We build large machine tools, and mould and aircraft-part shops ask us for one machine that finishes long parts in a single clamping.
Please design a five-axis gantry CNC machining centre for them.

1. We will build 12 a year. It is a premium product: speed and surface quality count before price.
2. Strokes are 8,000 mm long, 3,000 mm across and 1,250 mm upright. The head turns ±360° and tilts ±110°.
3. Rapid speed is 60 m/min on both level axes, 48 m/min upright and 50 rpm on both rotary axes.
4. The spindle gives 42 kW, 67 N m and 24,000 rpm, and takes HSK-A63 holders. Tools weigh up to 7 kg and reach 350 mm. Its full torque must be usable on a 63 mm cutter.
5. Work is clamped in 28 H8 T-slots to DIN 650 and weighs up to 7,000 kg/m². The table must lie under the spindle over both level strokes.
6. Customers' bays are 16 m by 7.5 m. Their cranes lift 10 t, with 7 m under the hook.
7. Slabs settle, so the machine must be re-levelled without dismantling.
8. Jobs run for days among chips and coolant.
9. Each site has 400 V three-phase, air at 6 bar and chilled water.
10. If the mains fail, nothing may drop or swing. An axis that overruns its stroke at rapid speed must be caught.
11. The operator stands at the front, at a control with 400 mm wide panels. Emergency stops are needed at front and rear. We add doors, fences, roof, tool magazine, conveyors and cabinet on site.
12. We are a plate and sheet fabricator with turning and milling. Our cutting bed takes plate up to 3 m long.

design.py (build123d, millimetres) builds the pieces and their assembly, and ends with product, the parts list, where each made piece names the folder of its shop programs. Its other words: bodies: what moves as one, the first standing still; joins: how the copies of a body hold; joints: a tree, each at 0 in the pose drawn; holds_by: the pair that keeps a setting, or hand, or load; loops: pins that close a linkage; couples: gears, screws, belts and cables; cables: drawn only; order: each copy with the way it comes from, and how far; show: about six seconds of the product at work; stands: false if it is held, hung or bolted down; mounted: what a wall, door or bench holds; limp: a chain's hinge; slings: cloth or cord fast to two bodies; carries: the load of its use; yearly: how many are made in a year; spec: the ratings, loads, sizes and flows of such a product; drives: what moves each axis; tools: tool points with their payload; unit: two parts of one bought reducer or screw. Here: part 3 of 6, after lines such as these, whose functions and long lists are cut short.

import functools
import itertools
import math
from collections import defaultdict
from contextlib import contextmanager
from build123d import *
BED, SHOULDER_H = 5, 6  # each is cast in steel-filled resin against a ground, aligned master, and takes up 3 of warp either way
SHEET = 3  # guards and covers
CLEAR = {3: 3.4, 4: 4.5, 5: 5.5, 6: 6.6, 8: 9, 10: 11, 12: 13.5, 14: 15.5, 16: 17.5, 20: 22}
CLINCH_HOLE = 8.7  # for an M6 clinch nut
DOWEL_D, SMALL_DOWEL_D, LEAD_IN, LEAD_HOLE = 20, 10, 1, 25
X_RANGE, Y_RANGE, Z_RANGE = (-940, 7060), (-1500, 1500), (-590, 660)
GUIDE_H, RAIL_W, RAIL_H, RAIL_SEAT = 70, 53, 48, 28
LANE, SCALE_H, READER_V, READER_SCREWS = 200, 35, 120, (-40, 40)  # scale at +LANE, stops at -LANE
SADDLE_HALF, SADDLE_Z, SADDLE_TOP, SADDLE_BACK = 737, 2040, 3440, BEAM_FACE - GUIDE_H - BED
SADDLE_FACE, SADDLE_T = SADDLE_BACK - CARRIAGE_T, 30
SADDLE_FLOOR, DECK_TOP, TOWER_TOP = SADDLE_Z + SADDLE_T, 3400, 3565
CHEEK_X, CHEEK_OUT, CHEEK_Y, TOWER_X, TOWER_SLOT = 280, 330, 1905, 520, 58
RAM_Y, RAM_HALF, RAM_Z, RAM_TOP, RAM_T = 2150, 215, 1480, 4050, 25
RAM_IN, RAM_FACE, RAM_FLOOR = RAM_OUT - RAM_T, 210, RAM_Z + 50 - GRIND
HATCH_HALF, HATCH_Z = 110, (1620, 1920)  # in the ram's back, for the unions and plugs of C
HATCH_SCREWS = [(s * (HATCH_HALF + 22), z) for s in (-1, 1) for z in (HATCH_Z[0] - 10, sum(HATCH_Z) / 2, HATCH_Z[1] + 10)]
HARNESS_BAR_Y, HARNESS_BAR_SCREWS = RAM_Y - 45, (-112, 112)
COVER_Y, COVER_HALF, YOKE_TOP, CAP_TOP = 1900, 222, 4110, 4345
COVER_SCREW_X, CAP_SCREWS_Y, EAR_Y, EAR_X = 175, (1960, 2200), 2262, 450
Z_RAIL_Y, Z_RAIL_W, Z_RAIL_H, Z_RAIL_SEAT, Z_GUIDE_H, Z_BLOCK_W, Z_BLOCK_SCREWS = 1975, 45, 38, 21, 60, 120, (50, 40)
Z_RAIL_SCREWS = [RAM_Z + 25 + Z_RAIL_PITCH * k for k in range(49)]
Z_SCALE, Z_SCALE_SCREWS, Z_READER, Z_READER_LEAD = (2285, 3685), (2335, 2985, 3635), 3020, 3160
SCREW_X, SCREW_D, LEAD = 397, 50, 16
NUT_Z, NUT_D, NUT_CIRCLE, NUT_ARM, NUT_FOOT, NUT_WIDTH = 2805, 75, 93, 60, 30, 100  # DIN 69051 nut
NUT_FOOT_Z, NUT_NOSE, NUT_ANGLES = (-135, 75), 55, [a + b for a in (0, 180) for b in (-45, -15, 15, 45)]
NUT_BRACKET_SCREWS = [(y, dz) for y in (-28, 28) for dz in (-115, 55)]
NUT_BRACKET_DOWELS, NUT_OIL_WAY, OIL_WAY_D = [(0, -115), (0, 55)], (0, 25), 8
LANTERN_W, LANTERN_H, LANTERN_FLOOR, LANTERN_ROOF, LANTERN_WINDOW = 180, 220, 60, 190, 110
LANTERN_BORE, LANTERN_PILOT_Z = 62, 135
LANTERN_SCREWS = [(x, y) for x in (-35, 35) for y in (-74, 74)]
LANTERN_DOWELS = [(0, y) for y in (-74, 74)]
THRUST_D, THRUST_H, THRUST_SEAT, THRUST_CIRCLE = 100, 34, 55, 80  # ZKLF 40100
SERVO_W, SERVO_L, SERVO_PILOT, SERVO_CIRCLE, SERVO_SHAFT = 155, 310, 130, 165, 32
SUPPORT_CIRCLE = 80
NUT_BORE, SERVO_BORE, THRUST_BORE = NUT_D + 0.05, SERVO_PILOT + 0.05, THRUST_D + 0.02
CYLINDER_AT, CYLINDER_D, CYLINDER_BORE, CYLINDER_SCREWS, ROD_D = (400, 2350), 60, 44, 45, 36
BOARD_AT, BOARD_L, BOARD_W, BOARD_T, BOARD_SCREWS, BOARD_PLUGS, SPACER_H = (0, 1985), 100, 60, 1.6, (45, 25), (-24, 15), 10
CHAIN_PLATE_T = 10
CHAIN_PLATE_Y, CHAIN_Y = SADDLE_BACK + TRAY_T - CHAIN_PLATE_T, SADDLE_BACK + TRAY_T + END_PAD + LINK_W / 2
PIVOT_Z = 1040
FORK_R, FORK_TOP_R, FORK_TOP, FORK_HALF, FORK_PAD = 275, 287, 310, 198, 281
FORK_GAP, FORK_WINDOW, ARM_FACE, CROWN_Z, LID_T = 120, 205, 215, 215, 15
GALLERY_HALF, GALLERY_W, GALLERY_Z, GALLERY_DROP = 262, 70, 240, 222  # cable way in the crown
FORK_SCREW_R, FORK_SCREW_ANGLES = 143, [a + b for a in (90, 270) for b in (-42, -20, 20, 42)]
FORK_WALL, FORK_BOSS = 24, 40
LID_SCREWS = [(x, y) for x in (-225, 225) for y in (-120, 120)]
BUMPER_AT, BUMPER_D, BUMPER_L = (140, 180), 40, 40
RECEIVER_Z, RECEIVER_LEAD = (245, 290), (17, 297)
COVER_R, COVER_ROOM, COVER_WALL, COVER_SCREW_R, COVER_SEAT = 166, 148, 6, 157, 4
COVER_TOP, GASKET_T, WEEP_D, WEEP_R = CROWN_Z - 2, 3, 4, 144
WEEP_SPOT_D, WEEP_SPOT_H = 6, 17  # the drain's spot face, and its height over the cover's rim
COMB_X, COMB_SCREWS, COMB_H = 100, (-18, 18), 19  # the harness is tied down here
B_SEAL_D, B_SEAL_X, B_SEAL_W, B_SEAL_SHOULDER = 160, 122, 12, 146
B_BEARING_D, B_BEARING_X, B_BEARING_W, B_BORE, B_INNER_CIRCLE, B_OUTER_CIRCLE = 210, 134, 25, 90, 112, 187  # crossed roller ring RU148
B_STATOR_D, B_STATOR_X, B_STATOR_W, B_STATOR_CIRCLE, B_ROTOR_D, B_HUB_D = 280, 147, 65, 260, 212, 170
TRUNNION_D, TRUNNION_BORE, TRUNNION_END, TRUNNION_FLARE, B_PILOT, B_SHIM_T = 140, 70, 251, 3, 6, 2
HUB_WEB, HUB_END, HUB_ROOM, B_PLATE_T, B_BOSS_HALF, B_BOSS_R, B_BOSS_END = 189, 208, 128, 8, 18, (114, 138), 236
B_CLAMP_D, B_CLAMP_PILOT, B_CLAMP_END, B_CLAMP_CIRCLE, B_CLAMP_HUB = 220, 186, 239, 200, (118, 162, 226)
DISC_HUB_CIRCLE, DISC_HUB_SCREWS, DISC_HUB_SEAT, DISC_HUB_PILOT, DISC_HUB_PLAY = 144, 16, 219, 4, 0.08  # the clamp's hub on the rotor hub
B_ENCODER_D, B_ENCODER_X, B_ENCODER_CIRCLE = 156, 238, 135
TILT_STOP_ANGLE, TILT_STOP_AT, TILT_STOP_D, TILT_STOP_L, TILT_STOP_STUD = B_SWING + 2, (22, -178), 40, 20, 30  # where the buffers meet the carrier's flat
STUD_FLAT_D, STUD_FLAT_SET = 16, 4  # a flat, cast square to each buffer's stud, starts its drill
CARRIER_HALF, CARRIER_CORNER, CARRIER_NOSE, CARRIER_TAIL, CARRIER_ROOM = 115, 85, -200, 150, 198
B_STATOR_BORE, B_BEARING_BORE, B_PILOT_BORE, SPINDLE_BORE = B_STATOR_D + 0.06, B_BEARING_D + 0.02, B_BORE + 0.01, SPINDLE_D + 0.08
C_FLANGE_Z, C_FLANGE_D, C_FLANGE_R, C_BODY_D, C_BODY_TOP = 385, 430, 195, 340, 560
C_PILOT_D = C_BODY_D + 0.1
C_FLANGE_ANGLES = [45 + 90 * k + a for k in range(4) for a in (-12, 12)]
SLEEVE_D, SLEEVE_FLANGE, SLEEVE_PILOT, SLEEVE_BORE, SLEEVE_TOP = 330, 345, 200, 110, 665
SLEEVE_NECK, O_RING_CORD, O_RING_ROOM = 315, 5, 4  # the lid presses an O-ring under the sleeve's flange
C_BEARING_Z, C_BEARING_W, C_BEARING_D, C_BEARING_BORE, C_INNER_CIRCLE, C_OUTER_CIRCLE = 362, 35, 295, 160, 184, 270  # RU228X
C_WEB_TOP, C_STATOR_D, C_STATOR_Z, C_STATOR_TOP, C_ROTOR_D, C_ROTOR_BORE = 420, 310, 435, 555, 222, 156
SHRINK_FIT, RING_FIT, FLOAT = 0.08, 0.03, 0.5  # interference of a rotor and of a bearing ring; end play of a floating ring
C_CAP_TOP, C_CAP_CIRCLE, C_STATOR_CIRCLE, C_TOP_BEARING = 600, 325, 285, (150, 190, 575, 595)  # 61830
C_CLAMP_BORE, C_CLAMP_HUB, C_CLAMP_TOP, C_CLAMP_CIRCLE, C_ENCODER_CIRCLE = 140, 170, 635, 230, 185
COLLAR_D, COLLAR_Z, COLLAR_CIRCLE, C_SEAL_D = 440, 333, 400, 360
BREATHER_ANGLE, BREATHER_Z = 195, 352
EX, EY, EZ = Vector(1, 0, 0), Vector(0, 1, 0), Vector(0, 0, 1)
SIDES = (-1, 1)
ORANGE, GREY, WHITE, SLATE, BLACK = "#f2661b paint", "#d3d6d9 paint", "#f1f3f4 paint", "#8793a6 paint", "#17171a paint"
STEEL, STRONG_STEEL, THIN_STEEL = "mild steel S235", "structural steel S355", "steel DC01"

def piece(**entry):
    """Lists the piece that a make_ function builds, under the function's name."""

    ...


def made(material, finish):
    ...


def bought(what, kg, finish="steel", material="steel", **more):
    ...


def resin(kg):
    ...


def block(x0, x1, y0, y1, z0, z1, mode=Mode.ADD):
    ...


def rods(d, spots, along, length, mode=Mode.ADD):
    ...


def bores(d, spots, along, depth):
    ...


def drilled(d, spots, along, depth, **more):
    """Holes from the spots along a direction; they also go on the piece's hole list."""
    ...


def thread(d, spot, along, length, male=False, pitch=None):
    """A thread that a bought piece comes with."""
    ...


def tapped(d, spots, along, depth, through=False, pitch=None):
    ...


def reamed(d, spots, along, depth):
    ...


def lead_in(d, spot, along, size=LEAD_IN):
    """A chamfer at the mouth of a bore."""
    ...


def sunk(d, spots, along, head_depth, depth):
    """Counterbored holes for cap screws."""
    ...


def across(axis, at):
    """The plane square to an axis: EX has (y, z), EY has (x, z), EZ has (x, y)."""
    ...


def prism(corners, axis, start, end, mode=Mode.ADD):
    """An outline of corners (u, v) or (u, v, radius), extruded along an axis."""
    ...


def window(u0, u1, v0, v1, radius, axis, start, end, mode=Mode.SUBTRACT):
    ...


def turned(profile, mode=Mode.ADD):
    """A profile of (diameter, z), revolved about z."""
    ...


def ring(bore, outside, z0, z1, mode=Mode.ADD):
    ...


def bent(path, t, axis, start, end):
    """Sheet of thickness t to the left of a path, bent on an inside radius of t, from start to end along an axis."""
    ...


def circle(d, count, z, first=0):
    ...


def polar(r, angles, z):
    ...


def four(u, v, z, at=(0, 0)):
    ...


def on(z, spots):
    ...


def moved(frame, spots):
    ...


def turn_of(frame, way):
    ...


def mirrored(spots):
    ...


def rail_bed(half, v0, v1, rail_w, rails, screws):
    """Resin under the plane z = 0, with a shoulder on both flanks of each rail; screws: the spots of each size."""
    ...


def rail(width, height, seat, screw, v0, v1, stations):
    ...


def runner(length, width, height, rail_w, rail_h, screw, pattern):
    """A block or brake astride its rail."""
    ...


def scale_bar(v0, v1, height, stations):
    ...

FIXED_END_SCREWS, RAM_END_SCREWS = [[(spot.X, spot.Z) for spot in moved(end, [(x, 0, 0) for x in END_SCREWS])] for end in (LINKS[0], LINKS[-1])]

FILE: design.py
# ---------------------------------------------------------------- ram


@made(STRONG_STEEL, GREY)
def make_ram_side():
    half = RAM_T / 2
    at_nut = lambda spots: [(half, RAM_Y + y, NUT_Z + dz) for y, dz in spots]
    with BuildPart() as p:
        block(-half, half, RAM_Y - RAM_HALF, RAM_Y + RAM_HALF, RAM_Z + 5, RAM_TOP)
        tapped(12, [(half, Z_RAIL_Y, z) for z in Z_RAIL_SCREWS], -EX, RAM_T, through=True)
        tapped(16, at_nut(NUT_BRACKET_SCREWS), -EX, RAM_T, through=True)
        reamed(SMALL_DOWEL_D, at_nut(NUT_BRACKET_DOWELS), -EX, RAM_T)
        drilled(OIL_WAY_D, at_nut([NUT_OIL_WAY]), -EX, RAM_T)
    return p.part


@made(STRONG_STEEL, GREY)
def make_ram_front():
    with BuildPart() as p:
        block(-RAM_IN, RAM_IN, RAM_Y - RAM_FACE, RAM_Y - RAM_FACE + RAM_T, RAM_FLOOR, RAM_TOP)
    return p.part


@made(STRONG_STEEL, GREY)
def make_ram_back():
    with BuildPart() as p:
        block(-RAM_IN, RAM_IN, RAM_Y + RAM_FACE - RAM_T, RAM_Y + RAM_FACE, RAM_FLOOR, RAM_TOP)
        window(-HATCH_HALF, HATCH_HALF, *HATCH_Z, 40, EY, RAM_Y + RAM_FACE - RAM_T, RAM_Y + RAM_FACE)
        tapped(6, [(0, RAM_Y + RAM_FACE, z) for z in Z_SCALE_SCREWS] + [(x, RAM_Y + RAM_FACE, z) for x, z in HATCH_SCREWS], -EY, 16)
    return p.part


@made(THIN_STEEL, GREY)
def make_ram_hatch():
    with BuildPart() as p:
        window(-HATCH_HALF - 37, HATCH_HALF + 37, HATCH_Z[0] - 25, HATCH_Z[1] + 25, 10, EY, RAM_Y + RAM_FACE, RAM_Y + RAM_FACE + SHEET, Mode.ADD)
        drilled(CLEAR[6], [(x, RAM_Y + RAM_FACE, z) for x, z in HATCH_SCREWS], EY, SHEET)
    return p.part


COVER_LOW_SCREWS = [(s * COVER_SCREW_X, RAM_Y - 185) for s in SIDES]
COVER_TOP_SCREWS = [(s * COVER_SCREW_X, COVER_Y + 25) for s in SIDES]
CHAIN_PLATE_SCREWS = [(x, RAM_TOP + 30) for x in (-200, -70, 70, 200)]


@made(STRONG_STEEL, GREY)
def make_ram_flange():
    with BuildPart() as p:
        block(-RAM_IN, RAM_IN, RAM_Y - RAM_HALF, RAM_Y + RAM_HALF, RAM_Z, RAM_FLOOR)
        bores(C_PILOT_D, [(0, RAM_Y, RAM_Z)], EZ, RAM_FLOOR - RAM_Z)
        tapped(16, moved(Pos(0, RAM_Y, 0), polar(C_FLANGE_R, C_FLANGE_ANGLES, RAM_Z)), EZ, 36)
        tapped(6, on(RAM_Z, COVER_LOW_SCREWS), EZ, 18)
    return p.part


@made(STRONG_STEEL, SLATE)
def make_ram_yoke():  # top plate, with an ear for each balance cylinder
    half = [(RAM_HALF, COVER_Y), (RAM_HALF, EAR_Y, 15), (EAR_X, EAR_Y + 40, 30), (EAR_X, CYLINDER_AT[1] + 60, 30), (RAM_HALF + 30, CHAIN_PLATE_Y)]
    with BuildPart() as p:
        prism(half + [(-x, *rest) for x, *rest in half[::-1]], EZ, RAM_TOP, YOKE_TOP)
        bores(200, [(0, RAM_Y, YOKE_TOP)], -EZ, YOKE_TOP - RAM_TOP)
        drilled(CLEAR[20], mirrored([(*CYLINDER_AT, YOKE_TOP)]), -EZ, YOKE_TOP - RAM_TOP)
        drilled(CLEAR[6], on(YOKE_TOP, COVER_TOP_SCREWS), -EZ, YOKE_TOP - RAM_TOP)
        tapped(10, [(x, CHAIN_PLATE_Y, z) for x, z in CHAIN_PLATE_SCREWS], -EY, 26)
        tapped(3, four(*BOARD_SCREWS, YOKE_TOP, BOARD_AT), -EZ, 10)
        tapped(6, [(x, HARNESS_BAR_Y, YOKE_TOP) for x in HARNESS_BAR_SCREWS], -EZ, 18)
        for s in SIDES:
            tapped(6, [(s * RAM_HALF, y, RAM_TOP + 35) for y in CAP_SCREWS_Y], EX * -s, 18)
    return p.part


@bought("strain relief rail 250 with cable clamps", 0.3, "aluminium", "aluminium")
def make_harness_bar():  # the head's harness hangs from it
    with BuildPart() as p:
        window(HARNESS_BAR_SCREWS[0] - 13, HARNESS_BAR_SCREWS[1] + 13, -10, 10, 3, EZ, 0, 20, Mode.ADD)
        sunk(6, [(x, 0, 20) for x in HARNESS_BAR_SCREWS], -EZ, 7, 20)
    return p.part


@made(THIN_STEEL, ORANGE)
def make_ram_cover():
    edge, lip, low = 2 * SHEET + 2, RAM_Y - RAM_HALF - 1, RAM_Z - SHEET
    with BuildPart() as p:
        bent([(-COVER_HALF, lip), (-COVER_HALF, COVER_Y), (COVER_HALF, COVER_Y), (COVER_HALF, lip)], SHEET, EZ, low + edge, RAM_TOP - edge)
        bent([(lip + 4, RAM_TOP), (COVER_Y, RAM_TOP), (COVER_Y, low), (COVER_Y + 80, low)], SHEET, EX, -RAM_IN + 1, RAM_IN - 1)
        bores(C_FLANGE_D + 6, [(0, RAM_Y, low)], EZ, SHEET)
        drilled(CLEAR[6], on(low, COVER_LOW_SCREWS), EZ, SHEET)
        bores(CLINCH_HOLE, on(RAM_TOP, COVER_TOP_SCREWS), -EZ, SHEET)
    return p.part


@made(THIN_STEEL, SLATE)
def make_ram_cap():
    edge, half = 2 * SHEET + 2, RAM_HALF + SHEET
    with BuildPart() as p:
        bent([(half, RAM_TOP + 15), (half, CAP_TOP), (-half, CAP_TOP), (-half, RAM_TOP + 15)], SHEET, EY, COVER_Y + edge, EAR_Y - 20)
        bent([(EAR_Y - 20, CAP_TOP), (COVER_Y, CAP_TOP), (COVER_Y, YOKE_TOP + 1)], SHEET, EX, edge - half, half - edge)
        for s in SIDES:
            drilled(CLEAR[6], [(s * half, y, RAM_TOP + 35) for y in CAP_SCREWS_Y], EX * -s, SHEET)
    return p.part

@made(STEEL, SLATE)
def make_chain_plate():  # takes the upper ends of both Z chains
    half = [(RAM_HALF + 30, RAM_TOP), (340, YOKE_TOP + 50, 20), (340, 4375, 20), (RAM_HALF + 20, 4375, 20), (RAM_HALF - 15, YOKE_TOP + 10, 20)]
    with BuildPart() as p:
        prism(half + [(-x, *rest) for x, *rest in half[::-1]], EY, CHAIN_PLATE_Y, CHAIN_PLATE_Y + CHAIN_PLATE_T)
        drilled(CLEAR[10], [(x, CHAIN_PLATE_Y, z) for x, z in CHAIN_PLATE_SCREWS], EY, CHAIN_PLATE_T)
        drilled(CLEAR[8], mirrored([(x, CHAIN_PLATE_Y, z) for x, z in RAM_END_SCREWS]), EY, CHAIN_PLATE_T)
    return p.part


@resin(1.9)
def make_z_rail_bed():
    with BuildPart() as p:
        rail_bed(Z_RAIL_W / 2 + 12, RAM_Z + 5, RAM_TOP - 5, Z_RAIL_W, [0], {12: [(0, z) for z in Z_RAIL_SCREWS]})
    return p.part


@bought("roller guideway size 45", 26)
def make_z_rail():
    with BuildPart() as p:
        rail(Z_RAIL_W, Z_RAIL_H, Z_RAIL_SEAT, 12, RAM_Z + 5, RAM_TOP - 5, Z_RAIL_SCREWS)
    return p.part


@bought("roller guideway size 45", 3.2)
def make_z_block():
    with BuildPart() as p:
        runner(153, Z_BLOCK_W, Z_GUIDE_H, Z_RAIL_W, Z_RAIL_H, 12, Z_BLOCK_SCREWS)
    return p.part


@resin(0.12)
def make_block_bed():  # injected between a block and its cheek while the ram stands plumb
    with BuildPart() as p:
        window(-Z_BLOCK_W / 2, Z_BLOCK_W / 2, -58, 58, 4, EZ, Z_GUIDE_H, Z_GUIDE_H + BED, Mode.ADD)
        bores(CLEAR[12], four(*Z_BLOCK_SCREWS, Z_GUIDE_H), EZ, BED)
    return p.part


@resin(0.35)
def make_scale_bed():
    with BuildPart() as p:
        rail_bed(15, *Z_SCALE, 0, [], {6: [(0, z) for z in Z_SCALE_SCREWS]})
    return p.part


@bought("absolute linear scale 1400, safety rated", 4, "aluminium", "aluminium")
def make_z_scale():
    with BuildPart() as p:
        scale_bar(*Z_SCALE, SADDLE_FACE - GUIDE_H + SCALE_H - RAM_Y - RAM_FACE - BED, Z_SCALE_SCREWS)
    return p.part


# ---------------------------------------------------------------- Z drive, about a ball screw's axis; the ram lies at -x

NUT_REACH = SCREW_X - RAM_HALF
LANTERN_Z = TOWER_TOP + BED
THRUST_Z, SERVO_Z = LANTERN_Z + THRUST_SEAT, LANTERN_Z + LANTERN_H
LOCKNUT_Z = THRUST_Z + THRUST_H
COUPLING_Z = (LOCKNUT_Z + 26, SERVO_Z - 33)
SET_SCREWS_Z = (COUPLING_Z[0] + 14, COUPLING_Z[1] - 12)
BALL_SCREW = "ground ball screw 50 x 16 with preloaded flange nut, oil port in its flange"


def nut_bracket_blank():
    foot, (low, high) = NUT_FOOT - NUT_REACH, NUT_FOOT_Z
    with BuildPart() as p:
        prism([(-NUT_REACH, low), (foot, low), (foot, -NUT_ARM, 15), (NUT_NOSE, -NUT_ARM), (NUT_NOSE, 0), (foot, 0, 15), (foot, high), (-NUT_REACH, high)], EY, -NUT_WIDTH / 2, NUT_WIDTH / 2)
    return p.part


def bracket_holes(x, depth):
    drilled(CLEAR[16], [(x, y, dz) for y, dz in NUT_BRACKET_SCREWS], EX, depth)
    reamed(SMALL_DOWEL_D, [(x, y, dz) for y, dz in NUT_BRACKET_DOWELS], EX, depth)
    drilled(OIL_WAY_D, [(x, *NUT_OIL_WAY)], EX, depth)


@made(STRONG_STEEL, GREY)
def make_nut_bracket():  # about the nut's seat
    with BuildPart() as p:
        add(nut_bracket_blank())
        bores(NUT_BORE, [(0, 0, 0)], -EZ, NUT_ARM)
        tapped(10, polar(NUT_CIRCLE / 2, NUT_ANGLES, 0), -EZ, 26)
        bracket_holes(-NUT_REACH, NUT_FOOT)
    return p.part


@resin(0.18)
def make_bracket_bed():
    with BuildPart() as p:
        block(-NUT_REACH - BED, -NUT_REACH, -NUT_WIDTH / 2, NUT_WIDTH / 2, *NUT_FOOT_Z)
        bracket_holes(-NUT_REACH - BED, BED)
    return p.part


def screw_key(mode):
    with BuildSketch(across(EY, 11)) as key:
        with Locations((0, COUPLING_Z[0] + 15)):
            SlotOverall(25, 8, rotation=90)
    extrude(key.sketch, 7, dir=EY, mode=mode)


@bought("parallel key DIN 6885 A 8 x 7 x 25", 0.01)
def make_screw_key():
    with BuildPart() as p:
        screw_key(Mode.ADD)
    return p.part


@bought(BALL_SCREW, 24)
def make_ball_screw():
    with BuildPart() as p:
        turned([(0, SADDLE_Z - 25), (24, SADDLE_Z - 25), (25.01, SADDLE_Z - 24), (25.01, SADDLE_Z - 4), (36, SADDLE_Z - 4), (36, SADDLE_FLOOR + 4), (SCREW_D, SADDLE_FLOOR + 4), (SCREW_D, THRUST_Z),
                (40, THRUST_Z), (40, LOCKNUT_Z + 23), (30, LOCKNUT_Z + 23), (30, COUPLING_Z[0] + 29), (28, COUPLING_Z[0] + 30), (0, COUPLING_Z[0] + 30)])
        block(-20, 20, -20, -13, COUPLING_Z[0] + 4, SERVO_Z, Mode.SUBTRACT)
        screw_key(Mode.SUBTRACT)
        thread(40, (0, 0, LOCKNUT_Z), EZ, 23, male=True, pitch=1.5)
    return p.part


@bought(BALL_SCREW, 2.9)
def make_ball_nut():
    with BuildPart() as p:
        turned([(SCREW_D + 0.1, -110), (NUT_D - 2, -110), (NUT_D, -109), (NUT_D, 0), (110, 0), (110, 18), (SCREW_D + 0.1, 18)])
        bores(CLEAR[10], polar(NUT_CIRCLE / 2, NUT_ANGLES, 0), EZ, 18)
    return p.part


@made("cast iron", "#a9b1bd paint")
def make_motor_lantern():  # stands on z = 0
    half = LANTERN_W / 2
    with BuildPart() as p:
        block(-half, half, -half, half, 0, LANTERN_H)
        window(-LANTERN_WINDOW / 2, LANTERN_WINDOW / 2, LANTERN_FLOOR, LANTERN_ROOF, 10, EY, -half, half)
        bores(SERVO_BORE, [(0, 0, LANTERN_H)], -EZ, LANTERN_H - LANTERN_PILOT_Z)
        bores(THRUST_BORE, [(0, 0, THRUST_SEAT)], EZ, LANTERN_FLOOR - THRUST_SEAT + 10)
        bores(LANTERN_BORE, [(0, 0, 0)], EZ, THRUST_SEAT)
        tapped(10, circle(SERVO_CIRCLE, 4, LANTERN_H, 45), -EZ, 26)
        tapped(8, circle(THRUST_CIRCLE, 4, THRUST_SEAT, 45), -EZ, 22)
        drilled(20, on(LANTERN_H, LANTERN_SCREWS), -EZ, LANTERN_H - LANTERN_ROOF)
        drilled(CLEAR[12], on(0, LANTERN_SCREWS), EZ, LANTERN_FLOOR)
        reamed(SMALL_DOWEL_D, on(0, LANTERN_DOWELS), EZ, LANTERN_FLOOR)
    return p.part


@resin(0.12)
def make_lantern_bed():  # injected once the screw runs parallel to the rails
    half = LANTERN_W / 2
    with BuildPart() as p:
        block(-half, half, -half, half, -BED, 0)
        block(-half, TOWER_SLOT + 4, -TOWER_SLOT, TOWER_SLOT, -BED, 0, Mode.SUBTRACT)
        bores(CLEAR[12], on(0, LANTERN_SCREWS), -EZ, BED)
        bores(SMALL_DOWEL_D, on(0, LANTERN_DOWELS), -EZ, BED)
    return p.part


THRUST_BEARING = "angular contact thrust bearing ZKLF 40100"


@bought(THRUST_BEARING, 1.2)
def make_thrust_outer_ring():
    with BuildPart() as p:
        ring(58.1, THRUST_D, 0, THRUST_H)
        bores(CLEAR[8], circle(THRUST_CIRCLE, 4, 0, 45), EZ, THRUST_H)
    return p.part


@bought(THRUST_BEARING, 0.35)
def make_thrust_inner_ring():
    with BuildPart() as p:
        ring(40, 58, 0, THRUST_H)
    return p.part


@bought("precision lock nut M40 x 1.5", 0.2, "blackened steel")
def make_lock_nut():
    with BuildPart() as p:
        ring(40, 56, 0, 20)
        with PolarLocations(28, 4):
            Box(5, 6, 60, mode=Mode.SUBTRACT)
        thread(40, (0, 0, 0), EZ, 20, pitch=1.5)
    return p.part


SUPPORT_BEARING = "flanged support bearing FF25"


@bought(SUPPORT_BEARING, 0.8, "blackened steel")
def make_support_housing():  # hangs under z = 0
    with BuildPart() as p:
        window(-38, 38, -38, 38, 8, EZ, -20, 0, Mode.ADD)
        bores(38.1, [(0, 0, 0)], -EZ, 20)
        bores(CLEAR[8], circle(SUPPORT_CIRCLE, 4, 0, 45), -EZ, 20)
    return p.part


@bought(SUPPORT_BEARING, 0.07)
def make_support_ring():
    with BuildPart() as p:
        ring(25, 38, -19, -4)
    return p.part


@bought("metal bellows coupling 30 / 32 with keyways, 150 N m", 0.9, "aluminium", "aluminium")
def make_coupling():
    low, high = COUPLING_Z
    folds = [(d, low + 28 + 2 * k) for k, d in enumerate([58, 66] * 4 + [58])]
    with BuildPart() as p:
        turned([(30.02, low), (66, low), (66, low + 27), *folds, (66, low + 45), (66, high), (SERVO_SHAFT + 0.02, high), (SERVO_SHAFT + 0.02, low + 36), (30.02, low + 36)])
        block(-4.01, 4.01, 0, 18.3, low, low + 36, Mode.SUBTRACT)
        block(-5.01, 5.01, 0, 19.3, low + 36, high, Mode.SUBTRACT)
        tapped(8, [(0, -33, z) for z in SET_SCREWS_Z], EY, 20)
    return p.part


SERVO = "AC servo motor 400 V, 28 N m rated, 80 N m peak, 3000 rpm, with keyed shaft, spring brake 24 V 48 N m and absolute encoder"


@bought(SERVO, 30, BLACK)
def make_servo_stator():  # its flange on z = 0
    half = SERVO_W / 2
    quarter = [(half, -46), (half, 46), (46, 46)]  # the corners are fluted for the flange screws
    with BuildPart() as p:
        window(-half, half, -half, half, 12, EZ, 0, 16, Mode.ADD)
        prism([c for a, b in ((1, 0), (0, 1), (-1, 0), (0, -1)) for c in [(a * u - b * v, b * u + a * v) for u, v in quarter]], EZ, 16, SERVO_L)
        turned([(0, SERVO_L), (130, SERVO_L), (124, SERVO_L + 45), (80, SERVO_L + 95), (60, SERVO_L + 105), (0, SERVO_L + 105)])
        rods(SERVO_PILOT, [(0, 0, 0)], -EZ, 3.5)
        bores(40.1, [(0, 0, -3.5)], EZ, 40)
        bores(90.6, [(0, 0, 36)], EZ, 202)
        bores(CLEAR[10], circle(SERVO_CIRCLE, 4, 0, 45), EZ, 16)
    return p.part


@bought(SERVO, 10)
def make_servo_rotor():
    with BuildPart() as p:
        turned([(0, -58), (SERVO_SHAFT - 2, -58), (SERVO_SHAFT, -57), (SERVO_SHAFT, -3), (40, -3), (40, 36.1), (90, 36.1), (90, 237.9), (0, 237.9)])
        block(-20, 20, -20, -13, -58, -30, Mode.SUBTRACT)
        block(-5, 5, 11, 19, -56, -10)  # key, DIN 6885
    return p.part


CYLINDER = "hydraulic plunger cylinder 36 x 1280, 160 bar, with end cushions"  # at 84 bar the two carry the 17 kN of ram and head; their cushions stop Z 13 past its stroke, where the nuts have 22 of track left
CYLINDER_TOP, CYLINDER_SEAT = DECK_TOP + 40, DECK_TOP + 20  # the head, and the seats of its sunk screws
CYLINDER_PORT_Z = (DECK_TOP + CYLINDER_TOP) / 2  # G 1/2, in the head's outer flank
PISTON_Z = SADDLE_Z + 25 - Z_RANGE[0]


@bought(CYLINDER, 16, BLACK)
def make_cylinder_barrel():
    with BuildPart() as p:
        rods(CYLINDER_D, [(0, 0, SADDLE_Z + 2)], EZ, DECK_TOP - SADDLE_Z - 2)
        window(-60, 60, -60, 60, 10, EZ, DECK_TOP, CYLINDER_TOP, Mode.ADD)
        bores(CYLINDER_BORE, [(0, 0, SADDLE_Z + 12)], EZ, DECK_TOP - 30 - SADDLE_Z - 12)
        bores(ROD_D + 0.1, [(0, 0, CYLINDER_TOP)], -EZ, 80)
        sunk(10, four(CYLINDER_SCREWS, CYLINDER_SCREWS, CYLINDER_TOP), -EZ, CYLINDER_TOP - CYLINDER_SEAT, CYLINDER_TOP - DECK_TOP)
    return p.part


@bought(CYLINDER, 12, "chrome")
def make_cylinder_rod():
    with BuildPart() as p:
        turned([(0, PISTON_Z), (CYLINDER_BORE - 2, PISTON_Z), (CYLINDER_BORE - 2, PISTON_Z + 40), (ROD_D, PISTON_Z + 40), (ROD_D, RAM_TOP), (20, RAM_TOP), (20, YOKE_TOP + 26), (0, YOKE_TOP + 26)])
        thread(20, (0, 0, YOKE_TOP - 10), EZ, 36, male=True)
    return p.part


@piece(material="FR4", finish="green plastic")
def make_sensor_board():  # feeds and shows the spindle's three tool switches
    with BuildPart() as p:
        window(-BOARD_L / 2, BOARD_L / 2, -BOARD_W / 2, BOARD_W / 2, 2, EZ, 0, BOARD_T, Mode.ADD)
        bores(3.2, four(*BOARD_SCREWS, 0), EZ, BOARD_T)
    return p.part


@bought("hexagon spacer M3 x 10, male and female", 0.002, "brass", "brass")
def make_board_spacer():
    with BuildPart() as p:
        with BuildSketch():
            RegularPolygon(2.75, 6, major_radius=False)
        extrude(amount=SPACER_H)
        rods(3, [(0, 0, 0)], -EZ, 6)
        thread(3, (0, 0, 0), -EZ, 6, male=True)
        tapped(3, [(0, 0, SPACER_H)], -EZ, 7)
    return p.part


# ---------------------------------------------------------------- C axis, about the point where B crosses C

RAM_SEAT = RAM_Z - PIVOT_Z
C_BEARING_TOP = C_BEARING_Z + C_BEARING_W
C_LEAD_ANGLES = (78, 90, 102)  # water in, power and water out pass the cap
C_ROTOR_SEAT, C_TOP_SEAT = C_ROTOR_BORE + SHRINK_FIT, C_TOP_BEARING[0] + RING_FIT
SLEEVE_SHOULDER = FORK_TOP + LID_T + O_RING_ROOM
C_SLEEVE_PROFILE = [
    (SLEEVE_PILOT - 2, FORK_TOP - 7), (SLEEVE_PILOT - 0.04, FORK_TOP - 6), (SLEEVE_PILOT - 0.04, FORK_TOP), (SLEEVE_NECK - 4, FORK_TOP), (SLEEVE_NECK, FORK_TOP + 4),
    (SLEEVE_NECK, SLEEVE_SHOULDER), (SLEEVE_D - 3, SLEEVE_SHOULDER), (SLEEVE_D, SLEEVE_SHOULDER + 4), (SLEEVE_D, SLEEVE_FLANGE + 4),
    (SLEEVE_D - 6, SLEEVE_FLANGE + 7), (210, SLEEVE_FLANGE + 7), (210, C_BEARING_Z), (C_BEARING_BORE, C_BEARING_Z), (C_BEARING_BORE, C_STATOR_Z), (C_ROTOR_SEAT, C_STATOR_Z), (C_ROTOR_SEAT, C_TOP_BEARING[2] - 1),
    (C_ROTOR_BORE - 2, C_TOP_BEARING[2]), (C_TOP_SEAT, C_TOP_BEARING[2]), (C_TOP_SEAT, C_TOP_BEARING[3] + 2), (C_TOP_BEARING[0] - 2, C_TOP_BEARING[3] + 3),
    (C_CLAMP_BORE, C_TOP_BEARING[3] + 3), (C_CLAMP_BORE, SLEEVE_TOP - 1), (C_CLAMP_BORE - 2, SLEEVE_TOP)]


@made("steel C45", "steel")
def make_c_sleeve():  # hollow for the harness
    with BuildPart() as p:
        turned([(SLEEVE_BORE, FORK_TOP - 7), *C_SLEEVE_PROFILE, (SLEEVE_BORE, SLEEVE_TOP)])
        tapped(12, polar(FORK_SCREW_R, FORK_SCREW_ANGLES, FORK_TOP), EZ, 32)
        tapped(10, circle(C_INNER_CIRCLE, 12, C_BEARING_Z), -EZ, 28)
    return p.part


@made("steel C45", "blackened steel")
def make_c_housing():
    low = C_BEARING_Z + 13
    with BuildPart() as p:
        turned([(C_BEARING_D + 2, low), (SLEEVE_D + 20, low), (SLEEVE_D + 20, C_FLANGE_Z), (C_FLANGE_D - 2, C_FLANGE_Z), (C_FLANGE_D, C_FLANGE_Z + 1), (C_FLANGE_D, RAM_SEAT), (C_BODY_D, RAM_SEAT),
                (C_BODY_D, C_BODY_TOP - 1), (C_BODY_D - 2, C_BODY_TOP), (C_STATOR_D + 2, C_BODY_TOP), (C_STATOR_D + 0.1, C_BODY_TOP - 1), (C_STATOR_D + 0.1, C_STATOR_Z - 1), (C_STATOR_D - 16, C_STATOR_Z - 1),
                (C_STATOR_D - 16, C_WEB_TOP), (240, C_WEB_TOP), (240, C_BEARING_TOP), (C_BEARING_D + 0.03, C_BEARING_TOP), (C_BEARING_D + 0.03, low + 1)])
        drilled(CLEAR[16], polar(C_FLANGE_R, C_FLANGE_ANGLES, C_FLANGE_Z), EZ, RAM_SEAT - C_FLANGE_Z)
        tapped(10, circle(C_OUTER_CIRCLE, 12, C_BEARING_TOP), EZ, C_WEB_TOP - C_BEARING_TOP, through=True)
        tapped(6, circle(C_CAP_CIRCLE, 16, C_BODY_TOP, 11.25), -EZ, 18)
        tapped(6, circle(COLLAR_CIRCLE, 4, C_FLANGE_Z), EZ, 18)
    return p.part


@made("steel C45", "steel")
def make_c_cap():  # the stator hangs from it, and the top bearing floats in it
    seat, floor = C_TOP_BEARING[1], C_TOP_BEARING[2] - FLOAT
    with BuildPart() as p:
        turned([(seat - 14, C_STATOR_TOP), (C_STATOR_D - 2, C_STATOR_TOP), (C_STATOR_D, C_STATOR_TOP + 1), (C_STATOR_D, C_BODY_TOP), (C_BODY_D - 2, C_BODY_TOP), (C_BODY_D - 2, C_CAP_TOP - 1),
                (C_BODY_D - 4, C_CAP_TOP), (seat + 2, C_CAP_TOP), (seat + 0.02, C_CAP_TOP - 1), (seat + 0.02, floor), (seat - 14, floor)])
        drilled(CLEAR[6], circle(C_CAP_CIRCLE, 16, C_CAP_TOP, 11.25), -EZ, C_CAP_TOP - C_BODY_TOP)
        drilled(CLEAR[8], circle(C_STATOR_CIRCLE, 6, C_CAP_TOP), -EZ, C_CAP_TOP - C_STATOR_TOP)
        drilled(16, polar(C_STATOR_CIRCLE / 2, C_LEAD_ANGLES, C_CAP_TOP), -EZ, C_CAP_TOP - C_STATOR_TOP)
        tapped(8, circle(C_CLAMP_CIRCLE, 12, C_CAP_TOP), -EZ, 22)
    return p.part


COLLAR_FLOOR = C_BEARING_Z + 3
BREATHER = Rot(0, 0, BREATHER_ANGLE) * Plane((COLLAR_D / 2, 0, BREATHER_Z), x_dir=EY, z_dir=EX).location


@made("aluminium 6061-T6", "#1c1c20 metal")
def make_c_collar():  # holds the lip seal, and hides the flange screws
    with BuildPart() as p:
        turned([(C_SEAL_D + 2, COLLAR_Z), (COLLAR_D - 4, COLLAR_Z), (COLLAR_D, COLLAR_Z + 2), (COLLAR_D, C_FLANGE_Z), (COLLAR_D - 20, C_FLANGE_Z), (COLLAR_D - 20, COLLAR_FLOOR),
                (SLEEVE_D + 6, COLLAR_FLOOR), (SLEEVE_D + 6, COLLAR_Z + 20), (C_SEAL_D, COLLAR_Z + 20), (C_SEAL_D, COLLAR_Z + 1)])
        drilled(CLEAR[6], circle(COLLAR_CIRCLE, 4, COLLAR_FLOOR), -EZ, COLLAR_FLOOR - COLLAR_Z)
        drilled(3, polar(COLLAR_D / 2 - 14, [BREATHER_ANGLE], COLLAR_FLOOR), -EZ, COLLAR_FLOOR - BREATHER_Z)  # vents the room behind the seal
        tapped(8, [BREATHER.position], turn_of(BREATHER, -EZ), 18)
    return p.part


@bought("sintered breather M8", 0.01, "brass", "brass")
def make_breather():  # stands out along +z
    with BuildPart() as p:
        with BuildSketch():
            RegularPolygon(6.5, 6, major_radius=False)
        extrude(amount=6)
        turned([(0, -8), (8, -8), (8, 6), (11, 6), (9, 16), (0, 16)])
        thread(8, (0, 0, 0), -EZ, 8, male=True)
    return p.part


@piece(bought=f"ORING {SLEEVE_NECK}x{O_RING_CORD}")
def make_lid_seal():  # drawn free
    with BuildPart() as p:
        Torus((SLEEVE_NECK + O_RING_CORD) / 2, O_RING_CORD / 2)
    return p.part


def lip_seal(shaft, bore, z0, z1):
    """Drawn free: the lip 1 under its shaft, the rim 0.4 over its bore."""
    lip, rim = shaft - 1, bore + 0.4
    turned([(lip, z0 + 2), (shaft + 6, z0), (rim, z0), (rim, z1), (bore - 4, z1), (bore - 4, z0 + 3), (shaft + 8, z0 + 3), (lip, z0 + 6)])


@bought("rotary shaft seal 330 x 360 x 18", 0.09, "black rubber", "rubber NBR")
def make_c_seal():
    with BuildPart() as p:
        lip_seal(SLEEVE_D, C_SEAL_D, COLLAR_Z + 2, COLLAR_Z + 20)
    return p.part


C_BEARING, C_TOP_BEARING_NAME = "crossed roller bearing RU228X 160 x 295 x 35, its rings counterbored from opposite sides", "ball bearing 61830 150 x 190 x 20"


@bought(C_BEARING, 4.4)
def make_c_bearing_inner():
    with BuildPart() as p:
        ring(C_BEARING_BORE, 227.9, C_BEARING_Z, C_BEARING_TOP)
        sunk(10, circle(C_INNER_CIRCLE, 12, C_BEARING_TOP), -EZ, 11, C_BEARING_W)
    return p.part


@bought(C_BEARING, 7)
def make_c_bearing_outer():
    with BuildPart() as p:
        ring(228, C_BEARING_D, C_BEARING_Z, C_BEARING_TOP)
        sunk(10, circle(C_OUTER_CIRCLE, 12, C_BEARING_Z), EZ, 11, C_BEARING_W)
    return p.part


@bought(C_TOP_BEARING_NAME, 0.55)
def make_c_top_bearing_inner():
    with BuildPart() as p:
        ring(C_TOP_BEARING[0], 169.9, *C_TOP_BEARING[2:])
    return p.part


@bought(C_TOP_BEARING_NAME, 0.65)
def make_c_top_bearing_outer():
    with BuildPart() as p:
        ring(170, *C_TOP_BEARING[1:])
    return p.part


C_MOTOR = "frameless torque motor 400 V with closed water jacket, 310 x 120, 420 N m rated, 698 N m peak"


@bought(C_MOTOR, 30, "copper")
def make_c_stator():
    with BuildPart() as p:
        ring(C_ROTOR_D + 2, C_STATOR_D, C_STATOR_Z, C_STATOR_TOP)
        tapped(8, circle(C_STATOR_CIRCLE, 6, C_STATOR_TOP), -EZ, 20)
    return p.part


@bought(C_MOTOR, 17)
def make_c_rotor():
    with BuildPart() as p:
        ring(C_ROTOR_BORE, C_ROTOR_D, C_STATOR_Z, C_STATOR_TOP - 2)
    return p.part


C_CLAMP = "multi-disc clamp 256, shut by disc springs, opened by oil at 60 bar, 4000 N m"  # 50 kN of springs x friction 0.12 x 8 faces at radius 90 give 4300 N m


@bought(C_CLAMP, 7.2, "blackened steel")
def make_c_clamp():
    with BuildPart() as p:
        ring(C_CLAMP_HUB + 0.2, 256, C_CAP_TOP, C_CLAMP_TOP)
        ring(C_TOP_BEARING[1] - 12, C_TOP_BEARING[1] - 0.02, C_TOP_BEARING[3] + FLOAT, C_CAP_TOP)
        sunk(8, circle(C_CLAMP_CIRCLE, 12, C_CLAMP_TOP), -EZ, 9, C_CLAMP_TOP - C_CAP_TOP)
        tapped(5, circle(C_ENCODER_CIRCLE, 4, C_CLAMP_TOP, 45), -EZ, 14)
    return p.part


@bought(C_CLAMP, 1.8)
def make_c_clamp_hub():
    with BuildPart() as p:
        ring(C_CLAMP_BORE - SHRINK_FIT, C_CLAMP_HUB, C_CAP_TOP + 1, C_CLAMP_TOP - 1)
    return p.part


C_ENCODER = "absolute multi-turn hollow shaft angle encoder 140, 5 V, safety rated, which counts turns without power"


@bought(C_ENCODER, 0.9, "aluminium", "aluminium")
def make_c_encoder():
    with BuildPart() as p:
        ring(162, 200, C_CLAMP_TOP, C_CLAMP_TOP + 26)
        sunk(5, circle(C_ENCODER_CIRCLE, 4, C_CLAMP_TOP + 26, 45), -EZ, 6, 26)
    return p.part


@bought(C_ENCODER, 0.7)
def make_c_encoder_drum():
    with BuildPart() as p:
        ring(C_CLAMP_BORE - 0.07, 160, C_CLAMP_TOP + 3, C_CLAMP_TOP + 23)
    return p.part


# ---------------------------------------------------------------- fork: B lies along x; the pieces of an arm are drawn along z, at their distance from C

ARM = Plane(origin=(0, 0, 0), x_dir=EY, z_dir=EX).location  # an arm's z on the fork's +x, its y up
ARMS = [Rot(0, 0, 180) * ARM, ARM]
COVER_SCREWS = [*polar(COVER_SCREW_R, [180 + 22.5 * k for k in range(9)], 0), *mirrored([(COVER_SCREW_R, 60 * k, 0) for k in (1, 2, 3)])]
RECEIVER_MID = sum(RECEIVER_Z) / 2
B_SEATS = [(B_STATOR_BORE, ARM_FACE, B_STATOR_X), (B_BEARING_BORE, B_STATOR_X, B_BEARING_X), (B_SEAL_D, B_BEARING_X, B_SEAL_X)]  # diameter, mouth and floor
TILT_STOP_LEAN = TILT_STOP_ANGLE - 90
TILT_STOPS = [Rot(0, 0, turn) * Rot(TILT_STOP_ANGLE, 0, 0) * Plane((s * TILT_STOP_AT[0], CARRIER_HALF + TILT_STOP_L, TILT_STOP_AT[1]), x_dir=EX, z_dir=-EY).location for turn in (0, 180) for s in SIDES]
TILT_SEAT_H = (FORK_WINDOW - TILT_STOPS[0].position.Z) / math.cos(math.radians(TILT_STOP_LEAN))


def head_hull(wall=0):
    """The head's round hull: a ball below B, which flares as a cone up to the crown."""
    with BuildPart() as p:
        with BuildSketch(Plane.XZ) as half:
            with BuildLine():
                CenterArc((0, 0), FORK_R - wall, -90, 90)
                Polyline((FORK_R - wall, 0), (FORK_R - wall + (FORK_TOP_R - FORK_R) * 1.1, 1.1 * FORK_TOP), (0, 1.1 * FORK_TOP), (0, wall - FORK_R))
            make_face()
        revolve(half.sketch, Axis.Z)
    return p.part


def u_shape(radius, top, start, end, mode, taper=0):
    """Round below B and square above it, along x."""
    with BuildSketch(Plane.YZ.offset(start)) as flat:
        Circle(radius)
        Rectangle(2 * radius, top, align=(Align.CENTER, Align.MIN))
    extrude(flat.sketch, end - start, dir=EX, taper=taper, mode=mode)


def fork_body(top):
    add(head_hull())
    u_shape(FORK_HALF, top, -2 * FORK_R, 2 * FORK_R, Mode.INTERSECT)


def fork_window(reach):
    return [(-FORK_GAP, -reach), (FORK_GAP, -reach), (FORK_GAP, FORK_WINDOW, 10), (-FORK_GAP, FORK_WINDOW, 10)]


def fork_room():
    """The cored room in the crown, round the bosses of its screws, and in each arm, round the stator's seat."""
    with BuildPart() as p:
        for s in SIDES:
            u_shape(FORK_HALF - FORK_WALL, FORK_TOP - FORK_WALL, *sorted((s * (FORK_GAP + FORK_WALL), s * (ARM_FACE - FORK_WALL))), Mode.ADD)
        bores(B_STATOR_D + 36, [(-FORK_R, 0, 0)], EX, 2 * FORK_R)
        block(-FORK_R, FORK_R, FORK_WALL - FORK_HALF, FORK_HALF - FORK_WALL, GALLERY_Z, FORK_TOP - FORK_WALL)
        bores(FORK_BOSS, polar(FORK_SCREW_R, FORK_SCREW_ANGLES, GALLERY_Z), EZ, FORK_TOP)
        add(head_hull(FORK_WALL), mode=Mode.INTERSECT)
    return p.part


def stud_flats(mode):
    """Recesses in the crown's underside, which the buffers' seats cover."""
    for at in TILT_STOPS:
        rods(STUD_FLAT_D, moved(at, [(0, 0, -TILT_SEAT_H - STUD_FLAT_SET)]), turn_of(at, EZ), 2 * STUD_FLAT_SET, mode)


@made("ductile iron", ORANGE)
def make_fork():
    with BuildPart() as p:
        fork_body(FORK_TOP)
        add(fork_room(), mode=Mode.SUBTRACT)
        prism(fork_window(FORK_R), EY, -FORK_R, FORK_R, Mode.SUBTRACT)
        bores(SLEEVE_PILOT, [(0, 0, FORK_TOP)], -EZ, 8)
        lead_in(SLEEVE_PILOT, (0, 0, FORK_TOP), -EZ)
        window(-GALLERY_HALF, GALLERY_HALF, -GALLERY_W / 2, GALLERY_W / 2, 12, EZ, GALLERY_Z, FORK_TOP)
        for s, arm in zip(SIDES, ARMS):
            inward = EX * -s
            block(s * ARM_FACE, s * 2 * FORK_R, -FORK_R, FORK_R, -FORK_R, CROWN_Z, Mode.SUBTRACT)
            block(s * FORK_PAD, s * 2 * FORK_R, -FORK_R, FORK_R, 0, FORK_TOP, Mode.SUBTRACT)
            window(s * GALLERY_DROP, s * GALLERY_HALF, -GALLERY_W / 2, GALLERY_W / 2, 12, EZ, CROWN_Z, FORK_TOP)
            bores(B_SEAL_SHOULDER, [(s * ARM_FACE, 0, 0)], inward, ARM_FACE - FORK_GAP)
            for d, mouth, floor in B_SEATS:
                bores(d, [(s * mouth, 0, 0)], inward, mouth - floor)
                lead_in(d, (s * mouth, 0, 0), inward)
            tapped(8, moved(arm, circle(B_OUTER_CIRCLE, 12, B_BEARING_X)), inward, B_BEARING_X - FORK_GAP, through=True)
            tapped(6, moved(arm, circle(B_STATOR_CIRCLE, 12, B_STATOR_X, 15)), inward, 23)
            tapped(5, moved(arm * Pos(0, 0, ARM_FACE), COVER_SCREWS), inward, 14)
            tapped(8, [(s * BUMPER_AT[0], -FORK_HALF, BUMPER_AT[1])], EY, 16)
        stud_flats(Mode.SUBTRACT)
        for at in TILT_STOPS:
            tapped(8, moved(at, [(0, 0, -TILT_SEAT_H - STUD_FLAT_SET)]), turn_of(at, -EZ), 16)
        tapped(5, mirrored([(COMB_X, y, GALLERY_Z) for y in COMB_SCREWS]), -EZ, 14)
        tapped(5, [(-FORK_PAD, 0, z) for z in RECEIVER_Z], EX, 13)
        drilled(7, [(-FORK_PAD, *RECEIVER_LEAD)], EX, FORK_PAD - GALLERY_HALF + 1)
        drilled(CLEAR[12], polar(FORK_SCREW_R, FORK_SCREW_ANGLES, FORK_TOP), -EZ, FORK_TOP - FORK_WINDOW)
        tapped(6, on(FORK_TOP, LID_SCREWS), -EZ, 18)
    return p.part


@made(STEEL, "#3d3a48 paint")
def make_fork_lid():
    with BuildPart() as p:
        rods(2 * FORK_TOP_R + 10, [(0, 0, FORK_TOP)], EZ, LID_T)
        block(-2 * FORK_R, 2 * FORK_R, -FORK_HALF - 3, FORK_HALF + 3, 0, 2 * FORK_TOP, Mode.INTERSECT)
        bores(SLEEVE_NECK + 1, [(0, 0, FORK_TOP)], EZ, LID_T)
        drilled(CLEAR[6], on(FORK_TOP + LID_T, LID_SCREWS), -EZ, LID_T)
    return p.part


@bought("strain relief comb 56 with cable ties", 0.02, "black plastic", "PA6")
def make_harness_comb():
    with BuildPart() as p:
        window(-8, 8, -28, 28, 3, EZ, 0, COMB_H, Mode.ADD)
        sunk(5, [(0, y, COMB_H) for y in COMB_SCREWS], -EZ, COMB_H - 8, COMB_H)
    return p.part


def cover_dome(rim):
    lean = (ARM_FACE - rim) * math.tan(math.radians(2))
    add(head_hull())
    u_shape(COVER_R + lean, COVER_TOP + 5 + lean, rim, FORK_R + 20, Mode.INTERSECT, 2)


def cover_shell(rim):
    """The dome of an arm cover from its rim outward, hollow, and open toward the crown."""
    with BuildPart() as room:
        add(head_hull(COVER_WALL))
        u_shape(COVER_ROOM + (ARM_FACE - rim + 1) * math.tan(math.radians(3)), CROWN_Z + 30, rim - 1, FORK_R + 20, Mode.INTERSECT, 3)
    cover_dome(rim)
    add(room.part, mode=Mode.SUBTRACT)

@made("aluminium A356", ORANGE)
def make_fork_cover():  # the one at +x
    with BuildPart() as p:
        cover_shell(ARM_FACE)
        block(0, 2 * FORK_R, -FORK_R, FORK_R, COVER_TOP, FORK_TOP, Mode.SUBTRACT)
        bores(WEEP_SPOT_D, [(ARM_FACE + WEEP_SPOT_H, 0, -WEEP_R)], EX, 40)
        bores(WEEP_D, [(ARM_FACE, 0, -WEEP_R)], EX, WEEP_SPOT_H)  # drains the arm
        bores(10, moved(ARM * Pos(0, 0, ARM_FACE + COVER_SEAT), COVER_SCREWS), EX, 40)
        bores(CLEAR[5], moved(ARM * Pos(0, 0, ARM_FACE), COVER_SCREWS), EX, COVER_SEAT)
    return p.part


@bought("self-adhesive closed-cell foam strip 3 thick", 0.005, "black rubber", "foam")
def make_cover_gasket():  # on the cover's top edge, under the crown; drawn free
    with BuildPart() as p:
        extrude(make_fork_cover().faces().filter_by(Plane.XY).sort_by(Axis.Z)[-1], GASKET_T)
    return p.part


@bought("infrared receiver for a touch probe, 24 V", 0.12, "black plastic", "ABS")
def make_probe_receiver():  # on the plane z = 0
    with BuildPart() as p:
        prism([(-28, 42, 6), (-28, -10, 20), (0, -50, 12), (28, -10, 20), (28, 42, 6)], EZ, 0, 22)
        sunk(5, [(0, z - RECEIVER_MID, 22) for z in RECEIVER_Z], -EZ, 5, 22)
    return p.part


def buffer_body(d, length, corner, stud):
    """Stands out along +z."""
    with BuildPart(mode=Mode.PRIVATE) as body:
        rods(d, [(0, 0, 0)], EZ, length)
        fillet(body.edges().sort_by(Axis.Z)[-1], corner)
    add(body.part)
    rods(8, [(0, 0, 0)], -EZ, stud)
    thread(8, (0, 0, 0), -EZ, stud, male=True)


@bought("rubber buffer 40 x 40 with M8 stud", 0.08, "black rubber", "rubber")
def make_buffer():
    with BuildPart() as p:
        buffer_body(BUMPER_D, BUMPER_L, 8, 10)
    return p.part


@bought("polyurethane buffer 40 x 20, 90 Shore A, with M8 stud", 0.06, "black rubber", "rubber")
def make_tilt_stop():  # a pair lies flat on the carrier, and takes B's 56 J at full speed within 2 degrees with the motors off; until their torque is off they add up to 52 J, to be tested
    with BuildPart() as p:
        buffer_body(TILT_STOP_D, TILT_STOP_L, 2, TILT_STOP_STUD)
    return p.part


@made(STEEL, "blackened steel")
def make_tilt_stop_seat():  # hangs under z = 0
    rise = TILT_STOP_D * math.tan(math.radians(TILT_STOP_LEAN))
    with BuildPart() as p:
        rods(TILT_STOP_D, [(0, 0, 0)], -EZ, TILT_SEAT_H + rise)
        prism([(-TILT_STOP_D, rise - TILT_SEAT_H), (TILT_STOP_D, -TILT_SEAT_H - rise), (TILT_STOP_D, -TILT_SEAT_H - 2 * rise), (-TILT_STOP_D, -TILT_SEAT_H - 2 * rise)], EX, -TILT_STOP_D, TILT_STOP_D, Mode.SUBTRACT)
        drilled(CLEAR[8], [(0, 0, 0)], -EZ, TILT_SEAT_H + 4)
    return p.part


TRUNNION_SEAT, TRUNNION_SHOULDER, B_ROTOR_SEAT = B_BORE - 0.02, B_BEARING_X - B_SHIM_T, B_HUB_D + SHRINK_FIT


@made("steel C45", "steel")
def make_trunnion():
    pilot, outer, mouth = CARRIER_HALF - B_PILOT + 1, TRUNNION_SEAT, TRUNNION_BORE + 2 * TRUNNION_FLARE
    with BuildPart() as p:
        turned([(mouth, pilot), (outer - 2, pilot), (outer, pilot + 1), (outer, CARRIER_HALF), (TRUNNION_D - 4, CARRIER_HALF), (TRUNNION_D, CARRIER_HALF + 4), (TRUNNION_D, TRUNNION_SHOULDER),
                (outer, TRUNNION_SHOULDER), (outer, TRUNNION_END - 1), (outer - 2, TRUNNION_END), (mouth, TRUNNION_END), (TRUNNION_BORE, TRUNNION_END - TRUNNION_FLARE), (TRUNNION_BORE, pilot + TRUNNION_FLARE)])
        drilled(CLEAR[8], circle(B_INNER_CIRCLE, 12, CARRIER_HALF), EZ, TRUNNION_SHOULDER - CARRIER_HALF)
    return p.part


@made(STEEL, "steel")
def make_bearing_shim():  # ground to suit, so that the two bearings of B don't strain each other
    with BuildPart() as p:
        ring(B_BORE + 1, TRUNNION_D, TRUNNION_SHOULDER, B_BEARING_X)
        bores(CLEAR[8], circle(B_INNER_CIRCLE, 12, TRUNNION_SHOULDER), EZ, B_SHIM_T)
    return p.part


B_BEARING_END = B_BEARING_X + B_BEARING_W
B_ROTOR_X, B_HUB_BORE = B_BEARING_END + 6, B_BORE + 0.01


@made("steel C45", "steel")
def make_rotor_hub():
    seat = B_ROTOR_SEAT
    with BuildPart() as p:
        turned([(B_BORE + 2, B_BEARING_END), (TRUNNION_D, B_BEARING_END), (TRUNNION_D, B_BEARING_END + 2), (B_HUB_D + 10, B_BEARING_END + 2), (B_HUB_D + 10, B_ROTOR_X), (seat, B_ROTOR_X), (seat, HUB_END - 1),
                (B_HUB_D - 2, HUB_END), (HUB_ROOM + 2 * LEAD_IN, HUB_END), (HUB_ROOM, HUB_END - LEAD_IN), (HUB_ROOM, HUB_WEB), (B_HUB_BORE, HUB_WEB), (B_HUB_BORE, B_BEARING_END + 1)])
        drilled(CLEAR[8], circle(B_INNER_CIRCLE, 12, B_BEARING_END), EZ, HUB_WEB - B_BEARING_END)
        tapped(6, circle(DISC_HUB_CIRCLE, DISC_HUB_SCREWS, HUB_END), -EZ, 14)
    return p.part


B_STATOR_END = B_STATOR_X + B_STATOR_W
B_PLATE_END, B_PLATE_BORE = B_STATOR_END + B_PLATE_T, B_CLAMP_PILOT + 0.04


def arm_plate_blank(stock):
    with BuildPart() as p:
        rods(B_STATOR_D + 2 * stock, [(0, 0, B_STATOR_END)], EZ, B_PLATE_T)
        bores(B_PLATE_BORE - 2 * stock, [(0, 0, B_STATOR_END)], EZ, B_PLATE_T)
        window(-B_BOSS_HALF - 2, B_BOSS_HALF + 2, B_BOSS_R[0] - 2, B_STATOR_D, 5, EZ, B_STATOR_END, B_PLATE_END)
    return p.part


@made(STEEL, "steel")
def make_arm_plate():  # centres in the stator's seat, and centres the clamp in its bore
    with BuildPart() as p:
        add(arm_plate_blank(0))
        drilled(CLEAR[6], circle(B_STATOR_CIRCLE, 12, B_PLATE_END, 15), -EZ, B_PLATE_T)
        tapped(6, circle(B_CLAMP_CIRCLE, 12, B_PLATE_END), -EZ, B_PLATE_T, through=True)
    return p.part


@bought("rotary shaft seal 140 x 160 x 12", 0.03, "black rubber", "rubber NBR")
def make_b_seal():
    with BuildPart() as p:
        lip_seal(TRUNNION_D, B_SEAL_D, B_SEAL_X, B_SEAL_X + B_SEAL_W)
    return p.part


B_BEARING = "crossed roller bearing RU148 90 x 210 x 25"


@bought(B_BEARING, 1.9)
def make_b_bearing_inner():
    with BuildPart() as p:
        ring(B_BORE, 147.9, B_BEARING_X, B_BEARING_END)
        bores(CLEAR[8], circle(B_INNER_CIRCLE, 12, B_BEARING_X), EZ, B_BEARING_W)
    return p.part


@bought(B_BEARING, 3)
def make_b_bearing_outer():
    with BuildPart() as p:
        ring(148, B_BEARING_D, B_BEARING_X, B_BEARING_END)
        sunk(8, circle(B_OUTER_CIRCLE, 12, B_BEARING_END), -EZ, 9, B_BEARING_W)
    return p.part


B_MOTOR = "frameless torque motor 400 V with closed water jacket, 280 x 65, 150 N m rated, 250 N m peak"


@bought(B_MOTOR, 11, "copper")
def make_b_stator():
    with BuildPart() as p:
        ring(B_ROTOR_D + 2, B_STATOR_D, B_STATOR_X, B_STATOR_END)
        block(-B_BOSS_HALF, B_BOSS_HALF, *B_BOSS_R, B_STATOR_END, B_BOSS_END)  # takes the lead and both hoses
        bores(CLEAR[6], circle(B_STATOR_CIRCLE, 12, B_STATOR_X, 15), EZ, B_STATOR_W)
    return p.part


@bought(B_MOTOR, 4)
def make_b_rotor():
    with BuildPart() as p:
        ring(B_HUB_D, B_ROTOR_D, B_ROTOR_X, HUB_END)
    return p.part


B_CLAMP = "multi-disc clamp 220, shut by disc springs, opened by oil at 60 bar, 2000 N m"  # 28 kN of springs x friction 0.12 x 8 faces at radius 85 give 2280 N m


@bought(B_CLAMP, 3.9, "blackened steel")
def make_b_clamp():  # one in each arm
    _, hub, hub_end = B_CLAMP_HUB
    with BuildPart() as p:
        turned([(hub + 0.4, HUB_END + 2), (B_CLAMP_PILOT - 2, HUB_END + 2), (B_CLAMP_PILOT, HUB_END + 3), (B_CLAMP_PILOT, B_PLATE_END), (B_CLAMP_D, B_PLATE_END), (B_CLAMP_D, B_CLAMP_END),
                (B_ENCODER_D + 0.04, B_CLAMP_END), (B_ENCODER_D + 0.04, B_ENCODER_X), (B_BORE + 2, B_ENCODER_X), (B_BORE + 2, hub_end + 1), (hub + 0.4, hub_end + 1)])
        sunk(6, circle(B_CLAMP_CIRCLE, 12, B_CLAMP_END), -EZ, 7, B_CLAMP_END - B_PLATE_END)
        tapped(4, circle(B_ENCODER_CIRCLE, 4, B_ENCODER_X), -EZ, 10)
    return p.part


@bought(B_CLAMP, 0.9)
def make_b_clamp_hub():  # comes loose, and the discs slide onto its splines; 16 screws of 15 kN x friction 0.15 at radius 72 lead 2590 N m into the rotor hub
    bore, outside, end = B_CLAMP_HUB
    pilot, nose = HUB_ROOM - DISC_HUB_PLAY, HUB_END - DISC_HUB_PILOT
    with BuildPart() as p:
        turned([(bore, nose), (pilot - 2 * LEAD_IN, nose), (pilot, nose + LEAD_IN), (pilot, HUB_END), (outside, HUB_END), (outside, end - LEAD_IN), (outside - 2 * LEAD_IN, end), (bore, end)])
        sunk(6, circle(DISC_HUB_CIRCLE, DISC_HUB_SCREWS, end), -EZ, end - DISC_HUB_SEAT, end - HUB_END)
    return p.part


B_ENCODER = "absolute hollow shaft angle encoder 90, 5 V, safety rated"


@bought(B_ENCODER, 0.3, "aluminium", "aluminium")
def make_b_encoder():
    with BuildPart() as p:
        ring(112, B_ENCODER_D, B_ENCODER_X, TRUNNION_END)
        sunk(4, circle(B_ENCODER_CIRCLE, 4, TRUNNION_END), -EZ, 4, TRUNNION_END - B_ENCODER_X)
    return p.part


@bought(B_ENCODER, 0.2)
def make_b_encoder_drum():
    with BuildPart() as p:
        ring(TRUNNION_SEAT - 0.06, 110, B_ENCODER_X + 1, TRUNNION_END - 1)
    return p.part


UNION = "rotary union with five passages for water, oil, air and coolant, 70 bar"
